Pilots of model helicopters need a quick, strong servo for the tail rotor. The gyro corrects the tail many times a second, so the output must reverse quickly, have little free play and hold against the blades. We want a digital high-speed RC servo of standard size, 30,000 a year.

It drops into the usual frame opening, takes its supply and pulses from the gyro or receiver, and moves a pushrod. It works in vibration, dust and dry weather; no watertightness is asked. After a crash the owner must be able to replace damaged gears with hand tools.

We are a hobby-servo maker with our own assembly and electronics lines. Our suppliers cover plastic and rubber moulding, die casting, extrusion, stamping, sintering, turning, milling, gear cutting, coating and catalogue parts.

| Need | Target or limit |
|---|---|
| Frame opening | 41 x 20.7 mm |
| Frame fixings | four, on 48.5 x 10 mm, with 4.5 mm rubber bushes |
| Depth below the frame face | 32 mm at most |
| Height above the frame face, with arm | 21 mm at most |
| Mass | 70 g at most |
| Supply | 4.8 to 6 V |
| Stall torque | 0.41 N m at 4.8 V, 0.52 N m at 6 V, for 2 s |
| Lasting torque | 0.15 N m |
| Running speed, unloaded, 6 V | 1,030°/s |
| Commanded travel | 50° each way at least, neutral at 1520 µs |
| Free play at the arm | 1° at most |
| Pushrod | 1.5 mm ends, up to 17 mm from the axis, 31 N sideways |
| Output shaft | standard 25-tooth, 5.9 mm spline |
| Lead | 200 mm at least, three-way plug at 2.54 mm pitch |

**Design reasoning**

**What the tail asks of the servo**

I reckon with a stall at 6 V: 0.52 N m at the shaft, which is 0.52 / 0.017 = 31 N at a pushrod 17 mm out. It can come in either direction, with the arm above the upper bearing. Heights below are from the base.

**1. Motor and ratio**

An iron-cored motor has a heavier rotor, which slows every reversal, so I take a coreless one, 17 mm across and 20 mm long. With 70% gear efficiency, a winding for 16,000 rpm free and 8 mN m at stall would need a ratio of at least 0.52 / (0.008 x 0.7) = 93 for the torque. Speed, 1,030°/s or 171.7 rpm, would allow at most 16,000 / 171.7 = 93.2, with nothing left for gear drag. Wound with 6% fewer turns of thicker wire, the same motor gives 17,000 rpm free, and 8.5 mN m at 2.8 A at stall. The ratio may then lie between 0.52 / (0.0085 x 0.7) = 87.4 and 17,000 / 171.7 = 99. I choose 93.2, which leaves 6% in hand on either side.

The motor stands upright. Laid across the case, its 20 mm body and 3.3 mm of shaft would exceed the 20.7 mm opening; laid lengthwise, it would need a bevel or crown gear.

**2. Four stages folded onto two pins**

The cover leaves 17.8 mm of width inside. Three stages with a last one of 2.6:1 leave 6:1 for each of the others. A 12-tooth pinion at module 0.3 would then need a 72-tooth wheel, 21.6 mm across. Four stages fit: 14:50, 12:43, 10:28 and 10:26.

In a row their centres would span 3 x 9.6 + 11 = 39.8 mm before any wheel radius is added. So gears 1 and 3 share a centre pin, and gear 2 turns on a short pin above the motor. Its hollow drum stands over a fixed hood that covers the motor pinion and carries the pin.

**3. Teeth that take a stall**

The modules rise from 0.3 to 0.6 with the torque. The last mesh carries 0.52 N m / 7.94 mm = 65 N on a 5 mm face. Steel gears would resist fatigue better, but weigh almost six times as much, which slows the fast stages. Glass-filled nylon (PA6-GF30) is moulded with both sets of teeth in one piece. I estimate 41 MPa in the last tooth roots, to be tested. Rounded roots and a 25° pressure angle in the three slower stages help. The motor pinion is brass.

Gears, deck and cover are of one material and swell alike, so the backlash can stay at 0.035 to 0.045 mm.

**4. An output shaft held above and below its wheel**

Plain bushes need running clearance, which the arm magnifies, so the shaft has two ball bearings: 6 x 10 x 3 mm in the cover and 5 x 8 x 2.5 mm inside the wheel, where it adds no height. Their middles are 8.95 mm apart, and the arm is 7.05 mm above the upper one.

- Upper bearing: 31 x 16.0 / 8.95 = 55 N from the pushrod, about 66 N with the worst tooth force.
- Lower bearing: 24 N from the pushrod, about 88 N with the worst tooth force.
- Shaft at the foot of the spline, 5.3 mm across its roots with a 2.6 mm screw inside: about 12 MPa in bending and 19 MPa in torsion.

**5. Reading the arm itself**

A magnetic sensor does not wear, but it would sit close to the motor's magnet. I use a 10 mm potentiometer under the output. Its shaft enters the output gear between crush ribs that are 0.03 mm tight, so the loop reads the output behind all the gear play. A lug on the gear meets posts in the cover at 90° each way, before the potentiometer's 110° runs out.

**6. A metal middle to carry the heat away**

At a stall the processor holds the current to 2.65 A, enough for 0.52 N m, and after 2 s to 0.85 A: 0.85² x 2.13 ohm = 1.54 W. A nylon case would keep that heat beside the motor; aluminium spreads it round the body.

A die casting with 1° of draft would leave a gap of 0.34 mm at one end of the 19.3 mm motor seat. An extrusion has none, so a light finishing cut makes the seat 17.05 mm throughout, 0.025 mm clear of the motor. Seven grooves add about 15% to the outside area.

**7. One set of screws, and gears that lift out**

Four 2 x 30 mm screws from below pass through the bottom cover and the aluminium into the top cover. The gear deck stands 0.1 mm above the aluminium rim, so the same screws clamp it. A lip on the deck locates the top cover with 0.02 mm a side. Bearing inner rings slide on their journals, so the cover lifts off without a puller.

**8. Board, wires and lead**

The board lies beside the motor, pressed by foam pads against four ledges. The motor wires run under the motor seat to a keyed plug. The potentiometer has 35 mm of folded wire, so it is plugged in outside the case. The lead, about 250 mm long, leaves through a rubber grommet that the bottom cover squeezes.

**Making**

- Covers, deck, horn and four gears: moulded in PA6-GF30. Most walls of the covers and the deck are drafted. The compound gears' bores are reamed.
- Middle case: extruded 6063-T6, sawn, milled and anodised; the grooves are cut last and stay bright.
- Motor pinion: turned, broached and hobbed from brass.
- Board: etched FR4, with its parts soldered on.
- Grommet: moulded NBR. Label, liners and pads: cut from self-adhesive sheet, the label to be printed with its warning.
- Bought: motor, potentiometer, bearings, hardened pins, screws, connectors, lead and plug, and the rubber bushes with their brass sleeves.

**Assembly**

1. Slide the pinion onto the motor with retaining compound.
2. Press both pins into the deck; screw potentiometer and motor beneath it.
3. Press each bearing home by its outer ring, into the output gear and the top cover.
4. Stick the liners into the middle case and lower the deck in, with thermal compound in the motor's seat.
5. Fit gear 1, gear 2, the output gear and gear 3, greased, then the top cover.
6. Turn over. Plug in the potentiometer, lay in the board, fit the grommet and plug in the motor.
7. Close with the bottom cover and four screws. Add label, horn and horn screw.

For a gear change, take off the horn, draw the four screws and lift the top cover. Gear 3 comes out first, because its wheel overlaps the output wheel.

**Check against the brief**

| Target | Verdict |
|---|---|
| Frame opening | body met: 40.5 x 20.2 mm; the soft lead boot stands 4 mm out and must be folded or led through first |
| Fixings | met: 4.5 mm holes on 48.5 x 10 mm; four rubber bushes with brass sleeves, about 1 g together, are to be packed with each servo and aren't in the model yet |
| Depth below | met: 28.7 mm |
| Height above | met: 47.5 - 28.7 = 18.8 mm |
| Mass | 60 g with nylon gears, 21.6 g of it motor; to be reckoned anew with the metal teeth: gears 2, 3 and the output gear in solid steel, about 2.2 cm³, would add 14 g and pass the 70 g |
| Supply | 6 V motor chosen; the board's circuit is to be tested |
| Stall torque | 0.0085 x 93.2 x 0.7 = 0.55 N m at 6 V, held to 0.52 N m by the processor; 0.8 of 0.55, 0.44 N m, at 4.8 V; the voltage lost in lead and bridge and the winding's warming over 2 s come off this and must be worked out; to be tested |
| Lasting torque | 0.55 x 0.85 / 2.8 = 0.17 N m; by reckoning the case gets too hot to touch, which stays open (see the weak spots); heat to be tested |
| Speed | 17,000 / 93.2 = 182 rpm, 1,094°/s, less gear drag; the 6% in hand covers a drag of 0.06 x 8.5 = 0.5 mN m at the motor, to be tested; quick reversal isn't shown, and its time must be worked out from the rotor's inertia |
| Travel and neutral | 60° each way by design, stops at 90°; pulse response to be tested |
| Free play | with nylon gears 0.5° from the teeth, about 0.8° estimated with the bores; metal ones do not swell with deck and cover, so it must be reckoned anew and tested |
| Pushrod | met in reach, 17 mm; 31 N gives about 10 MPa in the arm, but more at the foot of the spline (section 4), whose fatigue must be worked out with the metal output gear; the holes are 1.5 mm, their fit on the rod's ends to be tested |
| Spline | met: 25 teeth, 5.9 mm across |
| Lead | met: about 250 mm, three-way plug |
| Gear change | met with a screwdriver for gears 1 to 3 and the output gear, whose spare is sold with its bearing pressed in; the brass pinion is bonded to the motor and is changed with it |
| Dust and vibration | to be tested |

Weak spots, of which I accept only the thin wall, the potentiometer's wear and the lack of a seal:

- Endless full-torque reversals will tire the nylon teeth. If one strips in flight, the tail is out of control and a blade can hit someone: the last two meshes need metal teeth, whose mass, backlash and grip on the potentiometer's shaft have to be worked out.
- In still air, at 10 W/m²K over the 26.5 cm² of aluminium wall, 1.54 W means a rise of about 58 K. In air of 25 °C that is 83 °C, which burns fingers, and even 0.15 N m (0.76 A, 1.2 W) means 72 °C. Cutting the current further would take that torque from the tail, so this stays open: the case needs more cooling area or a guard against touch, or the motor a lower loss. A hot-surface sign on the label, not in the model yet, and a line telling the owner to let the case cool before touching it come on top of that.
- The aluminium is only 0.8 mm thick where the side panels pass the motor.
- The potentiometer wears.
- The motor plug is made for 2.5 A and carries 2.65 A during the 2 s of a stall, which heats its contacts 12% faster; to be tested. Unless its maker allows that, a plug and board socket for 3 A must take the place of both. The board's bridge and the lead's plug are made for 3 A.
- Nothing seals the case against water.
- The bearing loads must be confirmed against the supplier's static ratings.
- With the rod in the innermost hole, 7.7 mm out, a stall pulls 0.52 / 0.0077 = 68 N, more than twice the 31 N reckoned here. Shaft and bearings must be reckoned with that pull, or the inner holes left out.

The model that follows doesn't have the metal teeth yet. Release waits for them, for the other points I don't accept, for what the table leaves open and for a life test of all the gears, since the first two meshes keep nylon teeth.

design.py (build123d, millimetres) builds the pieces and their assembly, and ends with product, the parts list, where each made piece names the folder of its shop programs. Its other words: bodies: what moves as one, the first standing still; joins: how the copies of a body hold; joints: a tree, each at 0 in the pose drawn; stops: copies that meet at the end of a range; couples: gears, screws, belts and cables; cables: drawn only; order: each copy with the way it comes from, and how far; show: about six seconds of the product at work; stands: false if it is held, hung or bolted down; mounted: what a wall, door or bench holds; part_of: the larger machine; yearly: how many are made in a year; spec: the ratings, loads, sizes and flows of such a product; drives: what moves each axis; tools: tool points with their payload. Part 1 of 2:

FILE: design.py
"""Digital tail servo of standard size: coreless motor, four nylon spur stages, finned aluminium middle case."""
import math
from collections import namedtuple

from build123d import *


# Case. Its pieces are drawn about the middle of the base, the output end toward -x.
LENGTH, WIDTH, HEIGHT = 40.5, 20.2, 39.6
CORNER_R = 1.5
LOWER_SEAM, UPPER_SEAM = 3.3, 25.7
DRAFT = 1.0
SCREW_X, SCREW_Y = 17.7, 7.55  # case screws
SCREW_D, SCREW_L, SCREW_CLEAR, SCREW_PILOT = 2.0, 30, 2.3, 1.7
SCREW_SPOTS = [(i * SCREW_X, j * SCREW_Y) for i in (-1, 1) for j in (-1, 1)]

# Gear train, 93.2 : 1. The shift is the pinion's; the wheel's follows from the centres. Backlash is in mm
# Gears, deck and cover are of one material and swell alike, so the slow meshes can be close.
Stage = namedtuple("Stage", "module pressure_angle pinion wheel centres shift backlash")
PIN_CENTRES, OUTPUT_CENTRES = 9.6, 11
STAGES = [Stage(0.3, 20, 14, 50, PIN_CENTRES, 0.3, 0.045), Stage(0.35, 25, 12, 43, PIN_CENTRES, 0.2, 0.035),
          Stage(0.5, 25, 10, 28, PIN_CENTRES, 0.2, 0.045), Stage(0.6, 25, 10, 26, OUTPUT_CENTRES, 0.2, 0.04)]
PINION_TOPPING, FLANK_DEPTH = 0.05, 1.95  # in modules: taken off the pinions' tips for a broad land, and from the full tip to the round root
OUTPUT_X = -10.25
CENTRE_X = OUTPUT_X + OUTPUT_CENTRES
MOTOR_X = CENTRE_X + PIN_CENTRES
WHEEL_Z = [(24.3, 25.8), (26.1, 28.1), (33.8, 36.8), (28.5, 33.5)]  # faces of each stage's wheel
END_PLAY, DISH_R, DISH_DEPTH, THRUST_HUB_R = 0.25, 4.9, 1.2, 1.6
# ISO 8734 pins, m6: pressed into the deck, a close push fit in the top cover; the gears' bores are reamed
PIN_D, PIN_LEAD, CENTRE_PIN_L, SHORT_PIN_L, SHORT_PIN_Z = 2, 0.35, 16, 10, 28.3
DECK_SEAT, COVER_SEAT, PIN_BORE = PIN_D - 0.02, PIN_D + 0.01, PIN_D + 0.02
PIN_BOSS_R, LEAD_IN = 2.2, 0.3
TRAVEL = 90  # to each stop; pulses of 920 to 2120 microseconds turn it 60 degrees each way

# Motor, potentiometer and bearings
MOTOR_D, MOTOR_L, MOTOR_CAP_D, MOTOR_CAP_L = 17, 20, 14, 2
MOTOR_SHAFT_D, MOTOR_SHAFT_L, MOTOR_FLAT_DEPTH = 1.5, 3.3, 0.15
MOTOR_PILOT_D, MOTOR_PILOT_H, MOTOR_SCREW_Y, MOTOR_TAG_Y, MOTOR_TAG_H = 6, 0.7, 6, 4.5, 1
PINION_L, PINION_PLAY, PINION_LEAD_IN = 2.2, 0.02, 0.3  # it slides down the shaft's flat, to the flat's end
PINION_BORE, PINION_FLAT = MOTOR_SHAFT_D + PINION_PLAY, (MOTOR_SHAFT_D + PINION_PLAY) / 2 - MOTOR_FLAT_DEPTH
POT_SIDE, POT_H, POT_SCREW_Y, POT_LUG_T = 10, 4.6, 6.8, 1
POT_BUSH_D, POT_BUSH_H, POT_SHAFT_D, POT_FLATS, POT_SHAFT_L = 4, 3, 3, 2.2, 12.2
CRUSH, CRUSH_RIB_R, CRUSH_RIB_L = 0.03, 0.4, 1.7  # across the flats; about 20 N to push on
POT_TAG_X, POT_TAG_PITCH, POT_TAG_H = -5.6, 2, 5.9
UPPER_BEARING, UPPER_BEARING_Z = (6, 10, 3), 37.2  # MR106: bore, outside, width
LOWER_BEARING, LOWER_BEARING_Z = (5, 8, 2.5), WHEEL_Z[3][0]  # MR85
POCKET_PRESS, JOURNAL_PLAY = 0.02, 0.01  # on the diameter: each outer ring is pressed home in its pocket, each inner ring slides on its journal
BEARING_PLAY = 0.1  # along the shaft, between its shoulder and the upper bearing

# Middle case
CASE_WALL, CASE_RIM, CASE_LEAD_IN = 1.5, 0.85, 0.2
DECK_PROUD = 0.1  # the gear deck stands above the rim, so that the case screws clamp it under the top cover
CASE_TOP = UPPER_SEAM - DECK_PROUD
SEAT_D, SEAT_WALL = MOTOR_D + 0.05, 1.5
CHANNEL_WALL, CHANNEL_SLIT = 1.1, 1.4
LEDGE_XS, LEDGE_W, LEDGE_H = (-13, -1.5), 1.2, 1.0
GROOVES, GROOVE_Z, GROOVE_PITCH, GROOVE_W, GROOVE_DEPTH = 7, 7.3, 2.2, 1.2, 0.3
PANEL_X, PANEL_W, PANEL_DEPTH = 4.2, 10, 0.75
PANEL_R = 0.75  # in its corners
PANEL_H = (GROOVES - 1) * GROOVE_PITCH + GROOVE_W + 0.4
PANEL_Z = GROOVE_Z + ((GROOVES - 1) * GROOVE_PITCH + GROOVE_W) / 2
NOTCH_W, NOTCH_H = 6, 3.2  # for the grommet

# Gear deck
DECK_Z, DECK_T, DECK_PLAY = 22.6, 1.4, 0.1
DECK_TOP = DECK_Z + DECK_T
DECK_LIP_T, DECK_LIP_H, POST_RIB_T, POST_RIB_H = 0.8, 1.0, 1.2, 2.5
DECK_LIP_PLAY = 0.02  # a side, at the foot of the tapered lip: a push fit in the top cover
HOOD_R, HOOD_ROOM_R, HOOD_CEILING, HOOD_TOP = 3.7, 2.75, 26.2, 27.4
CENTRE_BOSS_TOP, HOOD_BOSS_TOP = 25, 31
SOCKET_TOP = DECK_Z + POT_SHAFT_L + 0.2  # in the output gear, for the potentiometer's shaft

# Top cover
COVER_WALL = 1.2
ROOF = [(-LENGTH / 2, 38.3), (OUTPUT_X, 38.5), (LENGTH / 2, 36.7)]  # its arch
PLATEAU_Z, PLATEAU_R = HEIGHT - 0.1, 9.3
CROWN = [(-1.8, PLATEAU_Z), (2.5, PLATEAU_Z + 0.03), (LENGTH / 2, 38.1)]  # arch of the spine
PAD_CROWN = [(5.5, HEIGHT), (12.3, 39.35), (LENGTH / 2, 38.5)]  # the label pad stands a step above it
BOSS_R, BOSS_Z, COLLAR_R, COLLAR_Z = 6.7, 41.0, 5.2, 41.3
SPINE = [(OUTPUT_X + 4.5, 8.3), (0.3, 5.8), (4.7, 5.8), (7.5, 6.9)]  # half of its outline
SPINE_NOTCH_XS, SPINE_NOTCH_W, SPINE_NOTCH_Y = (1.0, 4.0), 1.3, 4.0
PAD_X0, PAD_X1, PAD_W, PAD_BOW, PAD_SLOPE = 6.6, 19.0, 16.6, 1.8, 14
LABEL_X, LABEL_L, LABEL_W, LABEL_BOW, LABEL_T = 12.3, 9.4, 14.8, 1.7, 0.2
LABEL_Z, LABEL_TILT = 38.9, 4.3
EAR_Z, EAR_T, EAR_SPAN, EAR_W = 28.7, 2.5, 55.4, 19
MOUNT_X, MOUNT_Y, MOUNT_D, MOUNT_SLOT = 48.5, 10, 4.5, 2.8  # standard servo mounting pattern
RIB_T, RIB_H, RIB_TIP_H, RIB_END = 1.4, 2.7, 0.8, 27
END_STEP_X, END_STEP = 18.4, 0.1  # the end walls stand back under the ears
CEILING_Z, DISH_Z = UPPER_BEARING_Z, WHEEL_Z[2][1] - DISH_DEPTH
SCREW_BOSS_R = SCREW_D
LUG_W, LUG_R0, LUG_R1, LUG_H = 2.4, 3, 7, 2.5
STOP_R, STOP_T, BUTTRESS_L, BUTTRESS_T = 5.3, 1.4, 3.7, 1.2

# Bottom cover
TRAY_H, TRAY_FLOOR, TRAY_SLOPE, TRAY_CUT_X, TRAY_CUT_Y = 1.7, 1.2, 8, 15.7, 5.6
TRAY_ROOM_R, TRAY_LIP_H = 7.5, 1.0

# Horn and output shaft
SPLINE_TEETH, SPLINE_D, SPLINE_DEPTH = 25, 5.9, 0.3  # 25-tooth servo spline
SPLINE_GRIP = 0.02  # the horn's socket is so much smaller, on the diameter
SHAFT_D, SHAFT_TOP, SHAFT_PILOT = 6.5, 44.5, 2.1
ARMS, HORN_ANGLE, HORN_T = 6, 24.5, 2.5
ARM_REACH, ARM_TIP_R, ARM_ROOT_R = 19.9, 2.55, 8.4
HOLES, HOLE_D, HOLE_R, HOLE_PITCH = 4, 1.5, 7.7, 3.1
RING_D, RING_H, WELL_D, HORN_WEB = 11.2, 0.5, 6.2, 1.2
HUB_D, HUB_L = 8.6, 2.9
HORN_SCREW_D, HORN_SCREW_L = 2.6, 8

# Board, lead and plug
BOARD_Z, BOARD_T, BOARD_GAP = 7.2, 1.0, 0.35
BOARD_X0, BOARD_Y = -LENGTH / 2 + CASE_WALL + BOARD_GAP, WIDTH / 2 - CASE_WALL - BOARD_GAP
BOARD_X1 = 2.2
LEAD_HOLES, LEAD_HOLE_D = [(-14.1, y) for y in (2.2, 0, -2.2)], 0.9  # ground, supply, signal
# Keyed sockets: middle along x, size along x and y, height, pitch of the contacts
Socket = namedtuple("Socket", "x length width height pitch")
MOTOR_SOCKET, POT_SOCKET = Socket(-3.0, 4.3, 4.2, 1.4, 1.2), Socket(-16.5, 2, 4.6, 2, 0.8)  # JST ACH under the board, JST SUR on top
SOCKET_WALL, SOCKET_KEY, PLUG_GRIP, POT_PLUG_H = 0.3, 0.5, 0.02, 2.6
MOTOR_WIRE_D, POT_WIRE_D, POT_LOOP_X = 0.75, 0.4, -3
FOAM_L, FOAM_W, FOAM_T, FOAM_SQUEEZE = 13, 2, 2, 0.6  # firm foam, 0.15 MPa at this squeeze: 2 N under each ledge
FOAM_SPOTS = [(sum(LEDGE_XS) / 2, j * (BOARD_Y - FOAM_W / 2)) for j in (-1, 1)]
FOAM_Z = BOARD_Z - FOAM_T + FOAM_SQUEEZE
LINER_L, LINER_H, LINER_T, LINER_Z = 9.5, 9, 0.2, 4.6
CORE_D, LEAD_Z = 1.3, LOWER_SEAM + NOTCH_H / 2
BOOT_L, GROMMET_FLANGE = 4, 1.0
GROMMET_SQUEEZE = 0.5  # by the bottom cover, so that the neck grips the lead
COIL_X, COIL_Y, COIL_R, COIL_PITCH, PLUG_X, PLUG_Y = -27, 25, 12, 1.6, -2, 15.5
PLUG_L, PLUG_W, PLUG_T, PLUG_PITCH = 14, 7.9, 2.7, 2.54  # three-way servo plug

UP = (Align.CENTER, Align.CENTER, Align.MIN)
DOWN = (Align.CENTER, Align.CENTER, Align.MAX)


def level(z):
    return Plane.XY.offset(z)


def polar(r, degrees):
    return r * math.cos(math.radians(degrees)), r * math.sin(math.radians(degrees))


def rings(builder, z):
    """The whole circles among a piece's edges at one height, smallest first."""
    circles = builder.edges().filter_by(GeomType.CIRCLE).filter_by(lambda edge: edge.is_closed)
    return circles.filter_by_position(Axis.Z, z - 0.01, z + 0.01).sort_by(SortBy.RADIUS)


def involute(angle):
    return math.tan(angle) - angle


def wheel_shift(stage):
    """The profile shift at which a stage's wheel meshes at its centres."""
    pressure, teeth = math.radians(stage.pressure_angle), stage.pinion + stage.wheel
    working = math.acos(stage.module * teeth / 2 * math.cos(pressure) / stage.centres)
    return (involute(working) - involute(pressure)) * teeth / 2 / math.tan(pressure) - stage.shift


def tip_radius(stage, teeth, shift):
    return stage.module * (teeth / 2 + 1 + shift)


def gear_outline(stage, teeth, shift, topping=0.0):
    """Involute spur teeth with fully rounded roots; one tooth points along +x."""
    module, pressure, full = stage.module, math.radians(stage.pressure_angle), tip_radius(stage, teeth, shift)
    base, tip = module * teeth / 2 * math.cos(pressure), full - topping * module
    start = max(base, full - FLANK_DEPTH * module)
    thickness = math.pi / 2 + 2 * shift * math.tan(pressure) - stage.backlash / module / 2
    slope = lambda r: math.acos(min(base / r, 1))
    half = lambda r: math.degrees(thickness / teeth + involute(pressure) - involute(slope(r)))
    flank = [polar(r, half(r) - 180 / teeth) for r in (start + (tip + 0.02 - start) * part for part in (0, 0.15, 0.4, 0.7, 1))]
    with BuildSketch(mode=Mode.PRIVATE) as gap:
        with BuildLine():
            for side in (-1, 1):
                points = [(x, side * y) for x, y in flank]
                ThreePointArc(*points[:3])
                ThreePointArc(*points[2:])
                Line(points[-1], (tip + module, 0))
            TangentArc(flank[0], (flank[0][0], -flank[0][1]), tangent=polar(-1, half(start) - 180 / teeth - math.degrees(slope(start))))
        make_face()
    with BuildSketch(mode=Mode.PRIVATE) as outline:
        Circle(tip)
        with PolarLocations(0, teeth, 180 / teeth):
            add(gap.sketch, mode=Mode.SUBTRACT)
    return outline.sketch


def pinion_outline(number):
    stage = STAGES[number]
    return gear_outline(stage, stage.pinion, stage.shift, PINION_TOPPING)


def wheel_outline(number):
    stage = STAGES[number]
    return gear_outline(stage, stage.wheel, wheel_shift(stage))


def wheel_room(number):
    """Radius that a stage's wheel needs to turn freely."""
    stage = STAGES[number]
    return tip_radius(stage, stage.wheel, wheel_shift(stage)) + 0.25


def pin_hole(d, depth):
    """A seat or bore for a gear pin, with its lead-in; it rises from z = 0."""
    with BuildPart(mode=Mode.PRIVATE) as hole:
        Cylinder(d / 2, depth, align=UP)
        Cone(d / 2 + LEAD_IN, d / 2, LEAD_IN, align=UP)
    return hole.part


def flatted_outline(d, flat):
    """A circle with one flat toward +x, so far from its centre."""
    with BuildSketch(mode=Mode.PRIVATE) as outline:
        Circle(d / 2)
        with Locations((flat, 0)):
            Rectangle(d, d, align=(Align.MIN, Align.CENTER), mode=Mode.SUBTRACT)
    return outline.sketch


def spline_outline(play=0.0):
    pitch, tip, root = 360 / SPLINE_TEETH, SPLINE_D / 2 + play, SPLINE_D / 2 - SPLINE_DEPTH + play
    tooth = [(root, -0.4), (tip, -0.1), (tip, 0.1), (root, 0.4)]
    with BuildSketch(mode=Mode.PRIVATE) as outline:
        Polygon(*[polar(r, (k + part) * pitch) for k in range(SPLINE_TEETH) for r, part in tooth], align=None)
    return outline.sketch


def bowed_outline(x0, x1, width, bow, back_r, front_r):
    """A rectangle whose +x end is bowed."""
    with BuildSketch(mode=Mode.PRIVATE) as outline:
        with BuildLine():
            Polyline((x1 - bow, width / 2), (x0, width / 2), (x0, -width / 2), (x1 - bow, -width / 2))
            ThreePointArc((x1 - bow, -width / 2), (x1, 0), (x1 - bow, width / 2))
        make_face()
        fillet(outline.vertices().group_by(Axis.X)[-1], front_r)
        fillet(outline.vertices().group_by(Axis.X)[0], back_r)
    return outline.sketch


def label_outline(margin=0.0):
    return bowed_outline(-LABEL_L / 2 - margin, LABEL_L / 2 + margin, LABEL_W + 2 * margin, LABEL_BOW, 0.6 + margin, 1.6 + margin)


def under_arch(arch, drop=0.0):
    """All that lies between the upper seam and an arch along the case; level before the arch begins."""
    points = [(x, z - drop) for x, z in arch]
    (x0, z0), (x1, z1) = points[0], points[-1]
    with BuildPart(mode=Mode.PRIVATE) as room:
        with BuildSketch(Plane.XZ):
            with BuildLine():
                ThreePointArc(*points)
                Polyline((x1, z1), (x1, UPPER_SEAM), (-LENGTH, UPPER_SEAM), (-LENGTH, z0), (x0, z0))
            make_face()
        extrude(amount=WIDTH, both=True)
    return room.part


def case_profile(seat_d=SEAT_D):
    """Section of the extrusion: motor seat, board chamber, four screw channels and four ribs"""
    inner_x, inner_y = LENGTH / 2 - CASE_WALL, WIDTH / 2 - CASE_WALL
    with BuildSketch(mode=Mode.PRIVATE) as chamber:
        with Locations((-inner_x, 0)):
            Rectangle(inner_x + 3.4, 2 * inner_y, align=(Align.MIN, Align.CENTER))
        with Locations((MOTOR_X, 0)):
            Circle(SEAT_D / 2 + SEAT_WALL, mode=Mode.SUBTRACT)
        block = 2 * (SCREW_CLEAR / 2 + CHANNEL_WALL)
        with Locations(*[(-SCREW_X - 1, j * (SCREW_Y + 1)) for j in (-1, 1)]):
            RectangleRounded(block + 2, block + 2, block / 2, mode=Mode.SUBTRACT)
        with Locations(*[(x, j * inner_y) for x in LEDGE_XS for j in (-1, 1)]):
            RectangleRounded(LEDGE_W, 2 * LEDGE_H, 0.4, mode=Mode.SUBTRACT)
        fillet(chamber.vertices().filter_by(lambda v: v.X > 3), 0.4)
    with BuildSketch(mode=Mode.PRIVATE) as profile:
        RectangleRounded(LENGTH, WIDTH, CORNER_R)
        add(chamber.sketch, mode=Mode.SUBTRACT)
        with Locations((MOTOR_X, 0)):
            Circle(seat_d / 2, mode=Mode.SUBTRACT)
        for x, y in SCREW_SPOTS:
            with Locations(Location((x, y), math.degrees(math.atan2(-y, math.copysign(y, -x))))):
                Circle(SCREW_CLEAR / 2, mode=Mode.SUBTRACT)
                Rectangle(2.8, CHANNEL_SLIT, align=(Align.MIN, Align.CENTER), mode=Mode.SUBTRACT)
    return profile.sketch


def make_middle_case():
    with BuildPart() as case:
        with BuildSketch(level(LOWER_SEAM)):
            add(case_profile())
        extrude(amount=CASE_TOP - LOWER_SEAM)
        # cooling grooves all round
        with BuildSketch(*[level(GROOVE_Z + k * GROOVE_PITCH) for k in range(GROOVES)]):
            Rectangle(LENGTH + 2, WIDTH + 2)
            RectangleRounded(LENGTH - 2 * GROOVE_DEPTH, WIDTH - 2 * GROOVE_DEPTH, CORNER_R - GROOVE_DEPTH, mode=Mode.SUBTRACT)
        extrude(amount=GROOVE_W, mode=Mode.SUBTRACT)
        # plain panels beside the motor
        with BuildSketch(*[Plane.XZ.offset(j * WIDTH / 2) for j in (-1, 1)]):
            with Locations((PANEL_X + PANEL_W / 2, PANEL_Z)):
                RectangleRounded(PANEL_W, PANEL_H, PANEL_R)
        extrude(amount=PANEL_DEPTH, both=True, mode=Mode.SUBTRACT)
        # recess for the gear deck
        with BuildSketch(level(DECK_Z)):
            RectangleRounded(LENGTH - 2 * CASE_RIM, WIDTH - 2 * CASE_RIM, CORNER_R)
        extrude(amount=CASE_TOP - DECK_Z, mode=Mode.SUBTRACT)
        chamfer(case.faces().sort_by(Axis.Z)[-1].inner_wires()[0].edges(), CASE_LEAD_IN)
        # the ribs are cut back to ledges for the board
        with Locations(*[(x, 0, LOWER_SEAM) for x in LEDGE_XS]):
            Box(LEDGE_W + 1, WIDTH - 2 * CASE_WALL, BOARD_Z + BOARD_T - LOWER_SEAM, align=UP, mode=Mode.SUBTRACT)
        with Locations((-LENGTH / 2, 0, LOWER_SEAM)):
            Box(4 * CASE_WALL, NOTCH_W, NOTCH_H, align=UP, mode=Mode.SUBTRACT)
    return case.part


def cover_skin():
    """The top cover's outside as one solid."""
    foot = ROOF[-1][1] - 0.2
    spread = (HEIGHT - 0.3 - foot) * math.tan(math.radians(PAD_SLOPE))
    with BuildPart(mode=Mode.PRIVATE) as shell:
        with BuildSketch(level(EAR_Z)):
            RectangleRounded(LENGTH, WIDTH, CORNER_R)
        extrude(amount=HEIGHT - EAR_Z, taper=0.7)
        add(under_arch(ROOF), mode=Mode.INTERSECT)
        fillet(shell.faces().sort_by(Axis.Z)[-1].edges(), 0.45)
    with BuildPart(mode=Mode.PRIVATE) as pad:
        with BuildSketch(level(foot)):
            add(bowed_outline(PAD_X0 - spread, PAD_X1 + spread - 0.2, PAD_W + 2 * spread, PAD_BOW, 1.6, 2.2))
        extrude(amount=HEIGHT + 0.5 - foot, taper=PAD_SLOPE)
        add(under_arch(PAD_CROWN), mode=Mode.INTERSECT)
        fillet(pad.faces().sort_by(Axis.Z)[-1].edges(), 0.25)
    with BuildPart(mode=Mode.PRIVATE) as spine:
        with BuildSketch(level(foot + 1)):
            flank = [*SPINE, (PAD_X0 + 2, SPINE[-1][1])]
            Polygon(*[(x, -y) for x, y in flank], *flank[::-1], align=None)
        extrude(amount=HEIGHT - 0.5 - foot, taper=8)
        add(under_arch(CROWN), mode=Mode.INTERSECT)
        with BuildSketch(level(foot)):
            with Locations(*[(x, j * (SPINE_NOTCH_Y + 2)) for x in SPINE_NOTCH_XS for j in (-1, 1)]):
                SlotOverall(4, SPINE_NOTCH_W - 0.2, rotation=90)
        extrude(amount=HEIGHT + 0.5 - foot, taper=-3, mode=Mode.SUBTRACT)
    with BuildPart(mode=Mode.PRIVATE) as boss:
        with BuildSketch(Plane.XZ.shift_origin((OUTPUT_X, 0, 0))) as steps:
            Polygon((0, foot + 1), (PLATEAU_R + 0.4, foot + 1), (PLATEAU_R, PLATEAU_Z), (BOSS_R + 0.3, PLATEAU_Z), (BOSS_R, BOSS_Z),
                    (COLLAR_R + 0.1, BOSS_Z), (COLLAR_R, COLLAR_Z), (0, COLLAR_Z), align=None)
            fillet(steps.vertices().filter_by(lambda v: abs(v.X - BOSS_R) < 0.01), 0.35)
        revolve(axis=Axis((OUTPUT_X, 0, 0), (0, 0, 1)))
    with BuildPart(mode=Mode.PRIVATE) as ears:
        with BuildSketch(level(EAR_Z)) as plan:
            RectangleRounded(EAR_SPAN, EAR_W, CORNER_R)
            with GridLocations(MOUNT_X, MOUNT_Y, 2, 2):
                Circle(MOUNT_D / 2, mode=Mode.SUBTRACT)
            with GridLocations(EAR_SPAN, MOUNT_Y, 2, 2):
                Rectangle(EAR_SPAN - MOUNT_X, MOUNT_SLOT, mode=Mode.SUBTRACT)
            fillet(plan.vertices().filter_by(lambda v: abs(abs(abs(v.Y) - MOUNT_Y / 2) - MOUNT_SLOT / 2) < 0.01), 0.4)
        extrude(amount=EAR_T)
        fillet(ears.edges().group_by(Axis.Z)[-1], 0.2)
    with BuildPart(mode=Mode.PRIVATE) as ribs:
        ear_top = EAR_Z + EAR_T
        with BuildSketch(level(ear_top)):
            Rectangle(2 * RIB_END, RIB_T)
        extrude(amount=RIB_H + 1, taper=DRAFT)
        with BuildSketch(Plane.XZ):
            slope = [(LENGTH / 2 - 0.2, ear_top + RIB_H), (RIB_END, ear_top + RIB_TIP_H), (RIB_END, ear_top)]
            Polygon(*slope[::-1], *[(-x, z) for x, z in slope], align=None)
        extrude(amount=RIB_T, both=True, mode=Mode.INTERSECT)
    with BuildPart(mode=Mode.PRIVATE) as skin:
        with BuildSketch(level(UPPER_SEAM)):
            RectangleRounded(LENGTH - 2 * END_STEP, WIDTH - 2 * END_STEP, CORNER_R - END_STEP)
            Rectangle(2 * END_STEP_X, WIDTH)
        extrude(amount=EAR_Z - UPPER_SEAM)
        chamfer(skin.edges().group_by(Axis.Z)[0], 0.08)
        for feature in (shell, ears, ribs, boss, spine, pad):
            add(feature.part)
        with BuildSketch(Plane(LABEL_PLACE)):
            add(label_outline(0.15))
        extrude(amount=1, mode=Mode.SUBTRACT)
    return skin.part


def cover_room():
    """The gear room under the top cover, with its bosses and stops standing in it"""
    _, outside, width = UPPER_BEARING
    seat_top, pocket_r, core_z = UPPER_BEARING_Z + width, outside / 2 + COVER_WALL, PLATEAU_Z - COVER_WALL
    seats = [(CENTRE_X, DISH_Z + END_PLAY, DECK_Z + CENTRE_PIN_L), (MOTOR_X, WHEEL_Z[2][1] + END_PLAY, SHORT_PIN_Z + SHORT_PIN_L)]  # x, mouth, the pin's end
    with BuildPart(mode=Mode.PRIVATE) as room:
        with BuildSketch(level(UPPER_SEAM)):
            RectangleRounded(LENGTH - 2 * COVER_WALL, WIDTH - 2 * COVER_WALL, 0.6)
        extrude(amount=HEIGHT - UPPER_SEAM, taper=0.7)
        add(under_arch(ROOF, COVER_WALL), mode=Mode.INTERSECT)
        # ceiling over gear 3, and the hollows under the label pad and round the bearing
        with Locations((CENTRE_X, 0, WHEEL_Z[2][0])):
            Cylinder(wheel_room(2), CEILING_Z - WHEEL_Z[2][0], align=UP)
        with BuildSketch(level(35)):
            add(bowed_outline(PAD_X0 + 1, PAD_X1 - 1.2, PAD_W - 2, PAD_BOW, 1, 1.5))
        extrude(amount=LABEL_Z - 1.4 - 35, taper=3)
        with Locations((OUTPUT_X, 0, 36)):
            Cone(PLATEAU_R - 1, PLATEAU_R - 1.2, core_z - 36, align=UP)
        with Locations((OUTPUT_X, 0, UPPER_BEARING_Z)):
            Cone(pocket_r, pocket_r + 0.1, 2, align=UP, mode=Mode.SUBTRACT)
        # screw bosses, relieved for the output wheel; pin bosses, the centre one reaching into the dish of gear 3; the two buttressed stops
        with Locations(*[(x, y, UPPER_SEAM) for x, y in SCREW_SPOTS]):
            Cone(SCREW_BOSS_R, SCREW_BOSS_R + 0.13, HEIGHT - UPPER_SEAM, align=UP, mode=Mode.SUBTRACT)
        with BuildSketch(level(UPPER_SEAM)):
            with GridLocations(2 * SCREW_X + 2, 2 * SCREW_Y + 2, 2, 2):
                Rectangle(2, 2)
        extrude(amount=HEIGHT - UPPER_SEAM, mode=Mode.SUBTRACT)
        with Locations((OUTPUT_X, 0, UPPER_SEAM)):
            Cone(wheel_room(3) + 0.04, wheel_room(3) - 0.04, WHEEL_Z[3][1] + 0.4 - UPPER_SEAM, align=UP)
        with Locations(*[(x, 0, mouth) for x, mouth, _ in seats]):
            Cone(PIN_BOSS_R, PIN_BOSS_R + 0.2, 2, align=UP, mode=Mode.SUBTRACT)
        with BuildSketch(level(WHEEL_Z[3][1] + 0.4)):
            for length, width in ((STOP_T, WIDTH / 2 - STOP_R), (BUTTRESS_L, BUTTRESS_T)):
                with Locations(*[(OUTPUT_X + LUG_W / 2 + 0.02, j * (STOP_R + width / 2)) for j in (-1, 1)]):
                    Rectangle(length, width, align=(Align.MIN, Align.CENTER))
        extrude(amount=5, taper=-0.6, mode=Mode.SUBTRACT)
        # bearing pocket with its lead-in; the shoulder touches the outer ring only
        with BuildSketch(Plane.XZ.shift_origin((OUTPUT_X, 0, 0))):
            mouth, r = UPPER_BEARING_Z, (outside - POCKET_PRESS) / 2
            Polygon((0, mouth - 0.1), (r + 0.25, mouth - 0.1), (r + 0.25, mouth), (r, mouth + 0.3), (r, seat_top), (r - 0.5, seat_top), (r - 0.6, seat_top + 0.1),
                    (SPLINE_D / 2 + 0.3, seat_top + 0.1), (SPLINE_D / 2 + 0.3, COLLAR_Z), (0, COLLAR_Z), align=None)
        revolve(axis=Axis((OUTPUT_X, 0, 0), (0, 0, 1)))
        # pin seats and screw pilots, each with a lead-in
        for x, mouth, end in seats:
            with Locations((x, 0, mouth)):
                add(pin_hole(COVER_SEAT, end + 0.15 - mouth))
        for x, y in SCREW_SPOTS:
            roof = ROOF[0 if x < 0 else -1][1]
            with Locations((x, y, UPPER_SEAM)):
                Cone(SCREW_PILOT / 2, SCREW_PILOT / 2 - 0.1, roof - 1 - UPPER_SEAM, align=UP)
                Cone(SCREW_D / 2 + 0.05, SCREW_PILOT / 2 - 0.05, 0.4, align=UP)
    return room.part


def make_top_cover():
    with BuildPart() as cover:
        add(cover_skin())
        add(cover_room(), mode=Mode.SUBTRACT)
    return cover.part


def make_label():
    with BuildPart() as label:
        with BuildSketch():
            add(label_outline())
        extrude(amount=LABEL_T)
    return label.part


def make_bottom_cover():
    inner_y = WIDTH / 2 - CASE_WALL
    with BuildPart() as cover:
        with BuildSketch(level(LOWER_SEAM)):
            RectangleRounded(LENGTH, WIDTH, CORNER_R)
        extrude(amount=-LOWER_SEAM, taper=2)
        chamfer(cover.edges().group_by(Axis.Z)[0], 0.25)
        # corners cut back for the screw heads
        with BuildSketch(level(TRAY_H)):
            with GridLocations(2 * TRAY_CUT_X + 8, 2 * TRAY_CUT_Y + 8, 2, 2):
                RectangleRounded(8, 8, 1.9)
        extrude(amount=-TRAY_H, taper=-TRAY_SLOPE, mode=Mode.SUBTRACT)
        # lips that enter the motor seat and the board chamber
        with BuildSketch(level(LOWER_SEAM)):
            with Locations((MOTOR_X, 0)):
                Circle(SEAT_D / 2 - 0.08)
                Rectangle(SEAT_D, SEAT_D, align=(Align.MAX, Align.CENTER), mode=Mode.SUBTRACT)
            with Locations((OUTPUT_X, 0)):
                Rectangle(11, 2 * inner_y - 0.3, align=(Align.MIN, Align.CENTER))
        extrude(amount=TRAY_LIP_H, taper=6)
        with BuildSketch(level(LOWER_SEAM + TRAY_LIP_H)):
            with Locations(((OUTPUT_X + MOTOR_X) / 2, 0)):
                SlotCenterToCenter(MOTOR_X - OUTPUT_X, 2 * TRAY_ROOM_R)
        extrude(amount=TRAY_FLOOR - LOWER_SEAM - TRAY_LIP_H, taper=2, mode=Mode.SUBTRACT)
        fillet(cover.edges().filter_by_position(Axis.Z, TRAY_FLOOR - 0.01, TRAY_FLOOR + 0.01), 0.5)
        # rails that carry the foam pads, under the case's ledges
        with BuildSketch(level(FOAM_Z)):
            with Locations(*FOAM_SPOTS):
                RectangleRounded(FOAM_L, FOAM_W, 0.5)
        extrude(amount=TRAY_FLOOR - FOAM_Z, taper=-0.6)
        with Locations(*[(x, y, LOWER_SEAM) for x, y in SCREW_SPOTS]):
            Hole(SCREW_D / 2 + 0.1)
    return cover.part


def make_gear_deck():
    """Carries motor, potentiometer, both pins and the lower bearing"""
    bore, _, width = LOWER_BEARING
    lip_r, gap = WIDTH / 2 - COVER_WALL - DECK_LIP_PLAY, 2 * (CASE_RIM + DECK_PLAY)
    with BuildPart() as deck:
        with BuildSketch(level(DECK_Z)):
            RectangleRounded(LENGTH - gap, WIDTH - gap, CORNER_R)
        extrude(amount=UPPER_SEAM - DECK_Z, taper=0.6)
        with BuildSketch(level(DECK_Z)):
            with GridLocations(2 * SCREW_X + 6 - SCREW_CLEAR, 2 * SCREW_Y + 6 - SCREW_CLEAR, 2, 2):
                RectangleRounded(6, 6, SCREW_CLEAR / 2)
        extrude(amount=UPPER_SEAM - DECK_Z, taper=-0.6, mode=Mode.SUBTRACT)
        # rim, and the lip that locates the top cover, broken at its screw bosses and relieved for gear 2
        with BuildSketch(level(UPPER_SEAM)):
            SlotCenterToCenter(LENGTH - WIDTH, 2 * lip_r)
        extrude(amount=DECK_LIP_H, taper=2)
        with BuildSketch(level(DECK_TOP)):
            SlotCenterToCenter(LENGTH - WIDTH, 2 * (lip_r - DECK_LIP_T - 0.06))
        extrude(amount=UPPER_SEAM + DECK_LIP_H - DECK_TOP, taper=-0.6, mode=Mode.SUBTRACT)
        with BuildSketch(level(UPPER_SEAM)):
            with GridLocations(2 * SCREW_X + 3, 2 * SCREW_Y + 3, 2, 2):
                Rectangle(2 * SCREW_BOSS_R + 5.4, 2 * SCREW_BOSS_R + 5.4)
        extrude(amount=DECK_LIP_H, taper=-2, mode=Mode.SUBTRACT)
        with Locations((MOTOR_X, 0, UPPER_SEAM)):
            Cylinder(wheel_room(1), DECK_LIP_H, align=UP, mode=Mode.SUBTRACT)
        # hood over the motor pinion, open toward gear 1, and the bosses of the two pins
        with Locations((MOTOR_X, 0, DECK_TOP)):
            Cone(HOOD_R, HOOD_R - 0.06, HOOD_TOP - DECK_TOP, align=UP)
            Cone(PIN_BOSS_R + 0.1, PIN_BOSS_R, HOOD_BOSS_TOP - DECK_TOP, align=UP)
        add(gear_sweep(), mode=Mode.SUBTRACT)
        with Locations((CENTRE_X, 0, DECK_TOP)):
            Cylinder(PIN_BOSS_R, CENTRE_BOSS_TOP - DECK_TOP, align=UP)
        add(pinion_room(), mode=Mode.SUBTRACT)
        # post for the lower bearing, ribbed to the end of the rim and to the bosses of the potentiometer's screws
        with Locations((OUTPUT_X, 0, DECK_TOP)):
            Cone(bore / 2 + 0.5, bore / 2 + 0.4, LOWER_BEARING_Z - DECK_TOP, align=UP)
            Cylinder((bore - JOURNAL_PLAY) / 2, LOWER_BEARING_Z + width - 0.1 - DECK_TOP, align=UP)
            Box(POST_RIB_T, 2 * POT_SCREW_Y, POST_RIB_H, align=UP)
            Box(OUTPUT_X + (LENGTH - WIDTH) / 2 + lip_r - DECK_LIP_T / 2, POST_RIB_T, POST_RIB_H, align=(Align.MAX, Align.CENTER, Align.MIN))
            with GridLocations(0, 2 * POT_SCREW_Y, 1, 2):
                Cone(1.7, 1.6, 2.7, align=UP)
        chamfer(rings(deck, LOWER_BEARING_Z + width - 0.1), LEAD_IN)
        with Locations((OUTPUT_X, 0, DECK_Z)):
            Cylinder(POT_BUSH_D / 2 + 0.05, POT_BUSH_H, align=UP, mode=Mode.SUBTRACT)
            Cone(POT_SHAFT_D / 2 + 0.2, POT_SHAFT_D / 2 + 0.12, LOWER_BEARING_Z + width - DECK_Z, align=UP, mode=Mode.SUBTRACT)
            with GridLocations(0, 2 * POT_SCREW_Y, 1, 2):
                Cylinder(0.7, 6, align=UP, mode=Mode.SUBTRACT)
        with Locations(*[(MOTOR_X, j * MOTOR_SCREW_Y, DECK_Z) for j in (-1, 1)]):
            Cylinder(0.9, DECK_T, align=UP, mode=Mode.SUBTRACT)
        # pin seats: the centre pin is pressed down flush with the underside, the short one to the floor of its seat
        for x, mouth, end in ((CENTRE_X, CENTRE_BOSS_TOP, DECK_Z), (MOTOR_X, HOOD_BOSS_TOP, SHORT_PIN_Z)):
            with Locations(Location((x, 0, mouth), (180, 0, 0))):
                add(pin_hole(DECK_SEAT, mouth - end), mode=Mode.SUBTRACT)
    return deck.part


def gear_sweep():
    """The way along which gear 1 is lowered past the hood."""
    with BuildPart(mode=Mode.PRIVATE) as sweep:
        with Locations((CENTRE_X, 0, DECK_TOP)):
            Cone(wheel_room(0) - 0.13, wheel_room(0) - 0.06, HOOD_BOSS_TOP - DECK_TOP, align=UP)
    return sweep.part


def pinion_room():
    """Its mouth centres the motor by the pilot, which sets the first mesh."""
    with BuildPart(mode=Mode.PRIVATE) as room:
        with Locations((MOTOR_X, 0, DECK_Z)):
            Cone(HOOD_ROOM_R + 0.03, HOOD_ROOM_R - 0.03, HOOD_CEILING - DECK_Z, align=UP)
            Cylinder(MOTOR_PILOT_D / 2 + 0.04, MOTOR_PILOT_H + 0.1, align=UP)
    return room.part


def make_motor_pinion():
    """The flat in its bore carries the torque; z = 0 is its free end"""
    with BuildPart() as pinion:
        extrude(pinion_outline(0), amount=PINION_L)
        extrude(flatted_outline(PINION_BORE, PINION_FLAT), amount=PINION_L, mode=Mode.SUBTRACT)
        with Locations((0, 0, PINION_L)):
            Cone(PINION_FLAT, PINION_FLAT + PINION_LEAD_IN, PINION_LEAD_IN, align=DOWN, mode=Mode.SUBTRACT)
    return pinion.part


def make_first_gear():
    """Lowest on the centre pin, recessed over the deck's boss; drawn, like the other gears, about its own axis at its height in the case"""
    (low, high), top = WHEEL_Z[0], WHEEL_Z[1][1]
    with BuildPart() as gear:
        extrude(level(low) * wheel_outline(0), amount=high - low)
        extrude(level(high) * pinion_outline(1), amount=top - high)
        with Locations((0, 0, low)):
            Cone(PIN_BOSS_R + 0.5, PIN_BOSS_R + 0.2, CENTRE_BOSS_TOP - low, align=UP, mode=Mode.SUBTRACT)
        with Locations((0, 0, CENTRE_BOSS_TOP)):
            add(pin_hole(PIN_BORE, top - CENTRE_BOSS_TOP), mode=Mode.SUBTRACT)
    return gear.part


def make_second_gear():
    """Its hollow drum stands over the hood of the motor pinion"""
    (low, high), drum_top, top = WHEEL_Z[1], WHEEL_Z[2][0] - 0.5, WHEEL_Z[2][1]
    room_r = HOOD_R + 0.3
    with BuildPart() as gear:
        extrude(level(low) * wheel_outline(1), amount=high - low)
        with Locations((0, 0, high)):
            Cone(room_r + 1.1, room_r + 1, drum_top - high, align=UP)
        extrude(level(drum_top) * pinion_outline(2), amount=top - drum_top)
        with Locations((0, 0, low)):
            Cone(room_r, room_r - 0.12, drum_top - 1.3 - low, align=UP, mode=Mode.SUBTRACT)
        with Locations((0, 0, HOOD_BOSS_TOP)):
            Cone(PIN_BOSS_R - 0.2, PIN_BOSS_R - 0.1, drum_top - HOOD_BOSS_TOP, align=UP)
        fillet(rings(gear, high) + rings(gear, drum_top - 1.3), 0.4)
        with Locations((0, 0, HOOD_BOSS_TOP)):
            add(pin_hole(PIN_BORE, top - HOOD_BOSS_TOP), mode=Mode.SUBTRACT)
    return gear.part


def make_third_gear():
    """Rides on the first gear's pinion; the cover's boss stands in the dish of its wheel"""
    (low, high), foot = WHEEL_Z[2], WHEEL_Z[1][1]
    with BuildPart() as gear:
        extrude(level(low) * wheel_outline(2), amount=high - low)
        extrude(level(WHEEL_Z[3][0]) * pinion_outline(3), amount=low - WHEEL_Z[3][0])
        with Locations((0, 0, foot)):
            Cylinder(THRUST_HUB_R, low - foot, align=UP)
        with Locations((0, 0, high)):
            Cone(DISH_R - 0.2, DISH_R, DISH_DEPTH, align=DOWN, mode=Mode.SUBTRACT)
        fillet(rings(gear, DISH_Z), 0.4)
        with Locations((0, 0, foot)):
            add(pin_hole(PIN_BORE, DISH_Z - foot), mode=Mode.SUBTRACT)
    return gear.part


def make_output_gear():
    """Wheel, stop lug, journal and spline in one; the potentiometer's flatted shaft enters from below"""
    low, high = WHEEL_Z[3]
    (journal, _, journal_l), (_, pocket, pocket_l) = UPPER_BEARING, LOWER_BEARING
    shoulder, spline_z, socket_z = UPPER_BEARING_Z - BEARING_PLAY, UPPER_BEARING_Z + journal_l + 0.4, low + pocket_l + 0.3
    with BuildPart() as gear:
        extrude(level(low) * wheel_outline(3), amount=high - low)
        with Locations((0, 0, high)):
            Cone(SHAFT_D / 2, SHAFT_D / 2 - 0.04, shoulder - high, align=UP)
        fillet(rings(gear, high), 0.3)
        with Locations((0, 0, shoulder)):
            Cylinder((journal - JOURNAL_PLAY) / 2, journal_l + BEARING_PLAY, align=UP)
        with Locations((0, 0, UPPER_BEARING_Z + journal_l)):
            Cone((journal - JOURNAL_PLAY) / 2, SPLINE_D / 2 + 0.01, 0.4, align=UP)
        with BuildPart(mode=Mode.PRIVATE) as spline:
            extrude(level(spline_z) * spline_outline().rotate(Axis.Z, HORN_ANGLE), amount=SHAFT_TOP - spline_z)
            with Locations((0, 0, SHAFT_TOP)):
                Cone(SPLINE_D / 2 + 3.6, SPLINE_D / 2 - 0.4, 4, align=DOWN, mode=Mode.INTERSECT)
        add(spline.part)
        with Locations((-(LUG_R0 + LUG_R1) / 2, 0, high)):
            Box(LUG_R1 - LUG_R0, LUG_W, LUG_H, align=UP)
        with BuildSketch(Plane.XZ):
            r = (pocket - POCKET_PRESS) / 2
            Polygon((0, low), (r + 0.3, low), (r, low + 0.3), (r, low + pocket_l), (r - 0.4, low + pocket_l), (r - 0.6, socket_z), (0, socket_z), align=None)
        revolve(axis=Axis.Z, mode=Mode.SUBTRACT)
        with BuildSketch(level(socket_z)):
            Circle(POT_SHAFT_D / 2 + 0.05)
            Rectangle(POT_SHAFT_D + 1, POT_FLATS + 0.1, mode=Mode.INTERSECT)
        extrude(amount=SOCKET_TOP - socket_z, mode=Mode.SUBTRACT)
        # four crush ribs grip the flats, so that the angle is read without play
        with Locations((0, 0, SOCKET_TOP - CRUSH_RIB_L)):
            with GridLocations(POT_FLATS / 2, POT_FLATS - CRUSH + 2 * CRUSH_RIB_R, 2, 2):
                Cone(CRUSH_RIB_R - 0.15, CRUSH_RIB_R, 1, align=DOWN)
                Cylinder(CRUSH_RIB_R, CRUSH_RIB_L, align=UP)
        with Locations((0, 0, SHAFT_TOP)):
            Cone(SHAFT_PILOT / 2 - 0.05, SHAFT_PILOT / 2 + 0.05, SHAFT_TOP - SOCKET_TOP, align=DOWN, mode=Mode.SUBTRACT)
            Cone(SHAFT_PILOT / 2, HORN_SCREW_D / 2 + 0.05, 0.5, align=DOWN, mode=Mode.SUBTRACT)
    return gear.part


def make_horn():
    """Six tapered arms; z = 0 is their underside, where the shaft ends."""
    step, tip_x = 360 / ARMS, ARM_REACH - ARM_TIP_R
    with BuildPart() as horn:
        with BuildSketch() as star:
            with BuildLine():
                for k in range(ARMS):
                    turned = lambda x, y: Vector(x, y).rotate(Axis.Z, k * step)
                    root_x, root_y = polar(ARM_ROOT_R, step / 2)
                    flank = math.degrees(math.atan2(root_y, root_x - tip_x) - math.acos(ARM_TIP_R / math.hypot(root_x - tip_x, root_y)))
                    x, y = polar(ARM_TIP_R, flank)
                    Line(turned(root_x, -root_y), turned(tip_x + x, -y))
                    ThreePointArc(turned(tip_x + x, -y), turned(ARM_REACH, 0), turned(tip_x + x, y))
                    Line(turned(tip_x + x, y), turned(root_x, root_y))
            make_face()
            fillet(star.vertices().filter_by(lambda v: math.hypot(v.X, v.Y) < ARM_ROOT_R + 0.1), 0.4)
        extrude(amount=HORN_T)
        fillet(horn.edges().group_by(Axis.Z)[-1], 0.25)
        with Locations((0, 0, HORN_T)):
            Cone(RING_D / 2 + 0.03, RING_D / 2 - 0.03, RING_H, align=UP)
        Cone(HUB_D / 2, HUB_D / 2 + 0.05, HUB_L, align=DOWN)
        fillet(rings(horn, 0), 0.6)
        with Locations((0, 0, HORN_WEB)):
            Cone(WELL_D / 2 - 0.05, WELL_D / 2, HORN_T + RING_H - HORN_WEB, align=UP, mode=Mode.SUBTRACT)
        fillet(rings(horn, HORN_WEB) + rings(horn, HORN_T + RING_H), 0.2)
        extrude(spline_outline(-SPLINE_GRIP / 2), amount=HUB_L, dir=(0, 0, -1), mode=Mode.SUBTRACT)
        with Locations((0, 0, -HUB_L)):
            Cone(SPLINE_D / 2 + 0.1, SPLINE_D / 2 - 0.4, 0.5, align=UP, mode=Mode.SUBTRACT)
        Hole(HORN_SCREW_D / 2 + 0.1)
        with Locations(*HORN_HOLES):
            Hole(HOLE_D / 2)
    return horn.part


def lead_passage():
    with BuildSketch(mode=Mode.PRIVATE) as passage:
        SlotOverall(3 * CORE_D + 0.1, CORE_D)
    return passage.sketch


def make_grommet():
    """Drawn along +x from the outer face of the case's end wall, with the lead's middle on the axis."""
    with BuildPart() as grommet:
        with BuildSketch(Plane.YZ):
            Rectangle(NOTCH_W, NOTCH_H + GROMMET_SQUEEZE)
        extrude(amount=CASE_WALL)
        with BuildSketch(Plane.YZ.offset(-GROMMET_FLANGE), Plane.YZ.offset(CASE_WALL)):
            with Locations((0, 0.25)):
                RectangleRounded(NOTCH_W + 1.6, NOTCH_H + 0.5, 0.5)
        extrude(amount=GROMMET_FLANGE)
        with BuildSketch(Plane.YZ.offset(-GROMMET_FLANGE)):
            RectangleRounded(NOTCH_W + 0.3, NOTCH_H, 0.6)
        extrude(amount=GROMMET_FLANGE - BOOT_L, taper=1.5)
        with BuildSketch(Plane.YZ):
            add(lead_passage())
        extrude(amount=BOOT_L, both=True, mode=Mode.SUBTRACT)
    return grommet.part


def board_outline():
    with BuildSketch(mode=Mode.PRIVATE) as outline:
        with Locations((BOARD_X0, 0)):
            Rectangle(BOARD_X1 - BOARD_X0, 2 * BOARD_Y, align=(Align.MIN, Align.CENTER))
        with Locations((MOTOR_X, 0)):
            Circle(SEAT_D / 2 + SEAT_WALL + BOARD_GAP, mode=Mode.SUBTRACT)
        block = SCREW_CLEAR + 2 * CHANNEL_WALL + 2 * BOARD_GAP
        with Locations(*[(-SCREW_X - 1, j * (SCREW_Y + 1)) for j in (-1, 1)]):
            RectangleRounded(block + 2, block + 2, block / 2, mode=Mode.SUBTRACT)
    return outline.sketch


def make_board():
    """The bare board, with holes for the lead's cores"""
    with BuildPart() as board:
        extrude(board_outline(), amount=BOARD_T)
        with Locations(*LEAD_HOLES):
            Hole(LEAD_HOLE_D / 2)
    return board.part


def socket_pocket(socket, grip=0.0):
    """Outline of a socket's pocket and of its plug; one filled corner keys them."""
    length, width = socket.length - 2 * SOCKET_WALL + grip, socket.width - 2 * SOCKET_WALL + grip
    with BuildSketch(mode=Mode.PRIVATE) as pocket:
        Rectangle(length, width)
        chamfer(pocket.vertices().sort_by_distance((length, width))[0], SOCKET_KEY)
    return pocket.sketch


def make_socket(socket, side_entry=False):
    """Stands on z = 0. With side entry, its -x wall is open for the wires. Its contacts are left out"""
    with BuildPart() as housing:
        Box(socket.length, socket.width, socket.height, align=UP)
        extrude(level(SOCKET_WALL) * socket_pocket(socket), amount=socket.height, mode=Mode.SUBTRACT)
        if side_entry:
            with Locations((-socket.length / 2, 0, SOCKET_WALL)):
                Box(3 * SOCKET_WALL, 2 * socket.pitch, socket.height, align=UP, mode=Mode.SUBTRACT)
    return housing.part


def make_wire_plug(socket, height):
    """Drawn as it sits in its socket. Its contacts are left out"""
    with BuildPart() as plug:
        extrude(level(SOCKET_WALL) * socket_pocket(socket, PLUG_GRIP), amount=height - SOCKET_WALL)
        chamfer(plug.edges().group_by(Axis.Z)[0], 0.15)
    return plug.part


def make_foam_pad():
    """Presses one edge of the board against two ledges"""
    with BuildPart() as pad:
        with BuildSketch():
            RectangleRounded(FOAM_L, FOAM_W, 0.5)
        extrude(amount=FOAM_T)
    return pad.part


def make_liner():
    """Insulating film between the board's edge and the metal wall"""
    with BuildPart() as liner:
        with BuildSketch():
            RectangleRounded(LINER_L, LINER_H, 0.8)
        extrude(amount=LINER_T)
    return liner.part


def make_motor():
    """Front face on z = 0"""
    with BuildPart() as can:
        Cylinder(MOTOR_D / 2, MOTOR_L - MOTOR_CAP_L, align=DOWN)
        chamfer(can.edges().filter_by(GeomType.CIRCLE), 0.3)
        Cylinder(MOTOR_CAP_D / 2, MOTOR_L, align=DOWN)
        Cylinder(MOTOR_PILOT_D / 2, MOTOR_PILOT_H, align=UP)
        with Locations(*[(-3, j * MOTOR_TAG_Y, -MOTOR_L) for j in (-1, 1)]):
            Box(0.3, 1.6, MOTOR_TAG_H, align=DOWN)
        with GridLocations(0, 2 * MOTOR_SCREW_Y, 1, 2):
            Cylinder(0.8, 2.5, align=DOWN, mode=Mode.SUBTRACT)
        with Locations((0, 0, MOTOR_PILOT_H)):
            Cylinder(MOTOR_SHAFT_D / 2 + 0.02, MOTOR_L - 1, align=DOWN, mode=Mode.SUBTRACT)
    return can.part


def make_motor_shaft():
    with BuildPart() as shaft:
        with Locations((0, 0, MOTOR_SHAFT_L)):
            Cylinder(MOTOR_SHAFT_D / 2, MOTOR_SHAFT_L + MOTOR_L - 1.85, align=DOWN)
            chamfer(shaft.edges().group_by(Axis.Z)[-1], 0.1)
        with Locations((MOTOR_SHAFT_D / 2, 0, MOTOR_SHAFT_L)):
            Box(2 * MOTOR_FLAT_DEPTH, MOTOR_SHAFT_D, PINION_L - PINION_LEAD_IN, align=DOWN, mode=Mode.SUBTRACT)
    return shaft.part


def make_potentiometer():
    """Mounting face on z = 0"""
    with BuildPart() as body:
        with BuildSketch():
            RectangleRounded(POT_SIDE, POT_SIDE, 1)
        extrude(amount=-POT_H)
        with BuildSketch():
            SlotCenterToCenter(2 * POT_SCREW_Y, 3.2, rotation=90)
            with GridLocations(0, 2 * POT_SCREW_Y, 1, 2):
                Circle(0.9, mode=Mode.SUBTRACT)
        extrude(amount=-POT_LUG_T)
        Cylinder(POT_BUSH_D / 2, POT_BUSH_H - 0.2, align=UP)
        with Locations(*[(POT_TAG_X, k * POT_TAG_PITCH, -POT_H + 1) for k in (-1, 0, 1)]):
            Box(0.3, 1, POT_TAG_H - POT_H + 1, align=DOWN)
            Box(1, 1, 0.3, align=(Align.MIN, Align.CENTER, Align.MAX))
        with Locations((0, 0, -POT_H + 1)):
            Cylinder(POT_SHAFT_D / 2 + 0.02, POT_H + POT_BUSH_H, align=UP, mode=Mode.SUBTRACT)
    return body.part


def make_potentiometer_shaft():
    with BuildPart() as shaft:
        with Locations((0, 0, POT_SHAFT_L)):
            Cylinder(POT_SHAFT_D / 2, POT_SHAFT_L + POT_H - 1.05, align=DOWN)
            chamfer(shaft.edges().group_by(Axis.Z)[-1], 0.3)
            with GridLocations(0, POT_FLATS + 1, 1, 2):
                Box(POT_SHAFT_D, 1, 4, align=DOWN, mode=Mode.SUBTRACT)
    return shaft.part


def make_bearing_ring(sizes, outer):
    """The outer ring is drawn as one with its balls and shields"""
    bore, outside, width = sizes
    split = bore / 2 + (outside - bore) / 7
    with BuildPart() as ring:
        with BuildSketch():
            Circle(outside / 2 if outer else split)
            Circle(split + 0.03 if outer else bore / 2, mode=Mode.SUBTRACT)
        extrude(amount=width)
        if outer:
            with Locations((0, 0, 0), (0, 0, width)):
                Cylinder(outside / 2 - (outside - bore) / 7, 0.4, mode=Mode.SUBTRACT)
    return ring.part


def make_pin(length):
    """The end with the 15 degree lead lies on z = 0."""
    with BuildPart() as pin:
        with Locations((0, 0, PIN_LEAD)):
            Cylinder(PIN_D / 2, length - PIN_LEAD, align=UP)
        fillet(rings(pin, length), 0.08 * PIN_D)
        Cone(PIN_D / 2 - PIN_LEAD * math.tan(math.radians(15)), PIN_D / 2, PIN_LEAD, align=UP)
    return pin.part

def make_screw(d, length, head_d, head_h):
    """Domed head with a cross recess; z = 0 is the face that bears."""
    with BuildPart() as screw:
        with BuildSketch(Plane.XZ):
            with BuildLine():
                Polyline((0, head_h), (0, -length), (0.35 * d, -length), (d / 2, 0.3 * d - length), (d / 2, 0), (head_d / 2, 0), (head_d / 2, 0.4 * head_h))
                TangentArc((0, head_h), (head_d / 2, 0.4 * head_h), tangent=(1, 0))
            make_face()
        revolve(axis=Axis.Z)
        with BuildPart(mode=Mode.PRIVATE) as recess:
            with Locations((0, 0, head_h)):
                Cone(0.15 * d, 0.6 * d, 0.8 * head_h, align=DOWN)
            with BuildSketch():
                Rectangle(head_d, 0.24 * d)
                Rectangle(0.24 * d, head_d)
            extrude(amount=head_h, mode=Mode.INTERSECT)
        add(recess.part, mode=Mode.SUBTRACT)
    return screw.part


def make_plug():
    """Lies on z = 0; the lead enters at x = 0, and three latch tongues hold the contacts."""
    with BuildPart() as plug:
        Box(PLUG_L, PLUG_W, PLUG_T, align=(Align.MIN, Align.CENTER, Align.MIN))
        chamfer(plug.edges().filter_by(Axis.X).group_by(Axis.Z)[0], 0.5)  # keys it in the receiver
        with Locations(*[(0, k * PLUG_PITCH, PLUG_T / 2) for k in (-1, 0, 1)]):
            Box(2 * PLUG_L - 1.6, 1.7, 1.7, mode=Mode.SUBTRACT)
            Box(2 * PLUG_L, 1, 1, mode=Mode.SUBTRACT)
        with BuildSketch(level(PLUG_T)):
            with Locations(*[(7.6, k * PLUG_PITCH) for k in (-1, 0, 1)]):
                Rectangle(5.6, 1.9)
            with Locations(*[(6.7, k * PLUG_PITCH) for k in (-1, 0, 1)]):
                Rectangle(3.8, 1.3, mode=Mode.SUBTRACT)
        extrude(amount=-0.6, mode=Mode.SUBTRACT)
    return plug.part


def make_contact():
    """Crimp socket for a 0.64 mm square pin, along x."""
    with BuildPart() as contact:
        with BuildSketch(Plane.YZ.offset(1)):
            Rectangle(1.66, 1.66)
            Rectangle(0.7, 0.7, mode=Mode.SUBTRACT)
        extrude(amount=PLUG_L - 1.85)
        with Locations((9.3, 0, 0.8)):
            Box(1.2, 1.4, 0.35, align=UP)
    return contact.part


def meshing_angles():
    """Turn of the pinion and of gears 1 to 3 at which each tooth stands in a gap, with the output at 0."""
    angles = [0.0]
    for stage, toward in zip(STAGES[::-1], (0, 0, 180, 0)):
        angles.insert(0, (toward + 180 + (180 - (angles[0] - toward) * stage.wheel) / stage.pinion) % (360 / stage.pinion))
    return angles[:4]


def lead_path():
    """Middle line of the flat lead outside the case, with its twist: out of the boot, coiled on edge, and over the coil to the plug."""
    tip, low, high = -LENGTH / 2 - BOOT_L, 1.5 * CORE_D + 0.05, 4.7 * CORE_D
    path = [((tip, 0, LEAD_Z), 0), ((tip - 4.2, 2.2, LEAD_Z - 0.3), 25), ((tip - 8.4, 10.5, 3), 70)]
    angles = range(190, 54 - 3 * 360, -45)
    for k, angle in enumerate(angles):
        x, y = polar(COIL_R - COIL_PITCH * k / 8, angle)
        climb = max(0, 1 - (len(angles) - 1 - k) / 4)
        path.append(((COIL_X + x, COIL_Y + y, low + (high - low) * climb * climb * (3 - 2 * climb)), 90))
    for back, aside, z, twist in ((16.5, 10.6, high, 55), (11.8, 5, high - 0.9, 15), (6, 1.1, 2.6, 0), (0, 0, PLUG_T / 2, 0)):
        path.append(((PLUG_X - back, PLUG_Y + aside, z), twist))
    return path


def lead_core(k):
    """Core k (1 ground, 0 supply, -1 signal) from its hole in the board to its contact in the plug."""
    path, (hole_x, hole_y) = lead_path(), LEAD_HOLES[1 - k]
    middle = [Vector(point) for point, _ in path]
    ways = [Vector(-1, 0, 0), *[(b - a).normalized() for a, b in zip(middle, middle[2:])], Vector(1, 0, 0)]
    points = []
    for n, (point, way, (_, twist)) in enumerate(zip(middle, ways, path)):
        across, up = polar(k * (PLUG_PITCH if n == len(path) - 1 else CORE_D), twist)
        points.append(point + way.cross(Vector(0, 0, 1)).normalized() * across + Vector(0, 0, up))
    points[-1] += ways[-1]
    inside = [((hole_x, hole_y, BOARD_Z), (-0.45, -0.1 * k, -0.9)), ((-LENGTH / 2 + CASE_WALL + GROMMET_FLANGE, k * CORE_D, LEAD_Z), (-1, 0, 0))]
    return [["case", list(point), list(way)] for point, way in [*inside, *zip(points, ways)]]


def motor_wire(side):
    """From a tag of the motor, under the wall of its seat, and back in a loop to the plug under the board."""
    low, high = DECK_Z - MOTOR_L - MOTOR_TAG_H + 0.2, BOARD_Z - MOTOR_SOCKET.height + MOTOR_WIRE_D / 2
    x, y, r = MOTOR_SOCKET.x - MOTOR_SOCKET.length / 2 + SOCKET_WALL, side * MOTOR_SOCKET.pitch / 2, (high - low) / 2
    path = [((MOTOR_X - 3.15, side * MOTOR_TAG_Y, low), (-1, 0, 0)), ((x, y, low), (-1, 0, 0)), ((x - r, y, low + r), (0, 0, 1)), ((x, y, high), (1, 0, 0))]
    return [["case", list(point), list(way)] for point, way in path]


def pot_wire(k):
    """Core k (1 ground, 0 wiper, -1 supply). Its 35 mm lie folded under the potentiometer; drawn out, they reach 15 mm beyond the case."""
    high, y, r = DECK_Z - POT_TAG_H + 0.6, k * POT_SOCKET.pitch, 1.5
    low, plug = high - 2 * r, BOARD_Z + BOARD_T + POT_PLUG_H
    path = [((OUTPUT_X + POT_TAG_X + 0.15, k * POT_TAG_PITCH, high), (1, 0, 0)), ((POT_LOOP_X - r, y, high), (1, 0, 0)), ((POT_LOOP_X, y, high - r), (0, 0, -1)),
            ((POT_LOOP_X - r, y, low), (-1, 0, 0)), ((POT_SOCKET.x + low - plug, y, low), (-1, 0, 0)), ((POT_SOCKET.x, y, plug), (0, 0, -1))]
    return [["case", list(point), list(way)] for point, way in path]


LABEL_PLACE = Location((LABEL_X, 0, LABEL_Z), (0, LABEL_TILT, 0))
HORN_HOLES = [polar(HOLE_R + n * HOLE_PITCH, k * 360 / ARMS) for k in range(ARMS) for n in range(HOLES)]

if __name__ == "__main__":
    turn = meshing_angles()
    case_screw, motor_screw, pot_screw = make_screw(SCREW_D, SCREW_L, 3.3, 1.2), make_screw(1.6, 3, 3.2, 1.3), make_screw(1.7, 5, 3.2, 1.4)
    liner, contact, foam_pad = make_liner(), make_contact(), make_foam_pad()
    under_board, on_board = Location((MOTOR_SOCKET.x, 0, BOARD_Z), (180, 0, 0)), Location((POT_SOCKET.x, 0, BOARD_Z + BOARD_T))
    assembly = Compound(children=[
        Location() * make_middle_case(),  # Middle case-1
        Location() * make_top_cover(),  # Top cover-1
        Location() * make_bottom_cover(),  # Bottom cover-1
        Location() * make_gear_deck(),  # Gear deck-1
        LABEL_PLACE * make_label(),  # Label-1
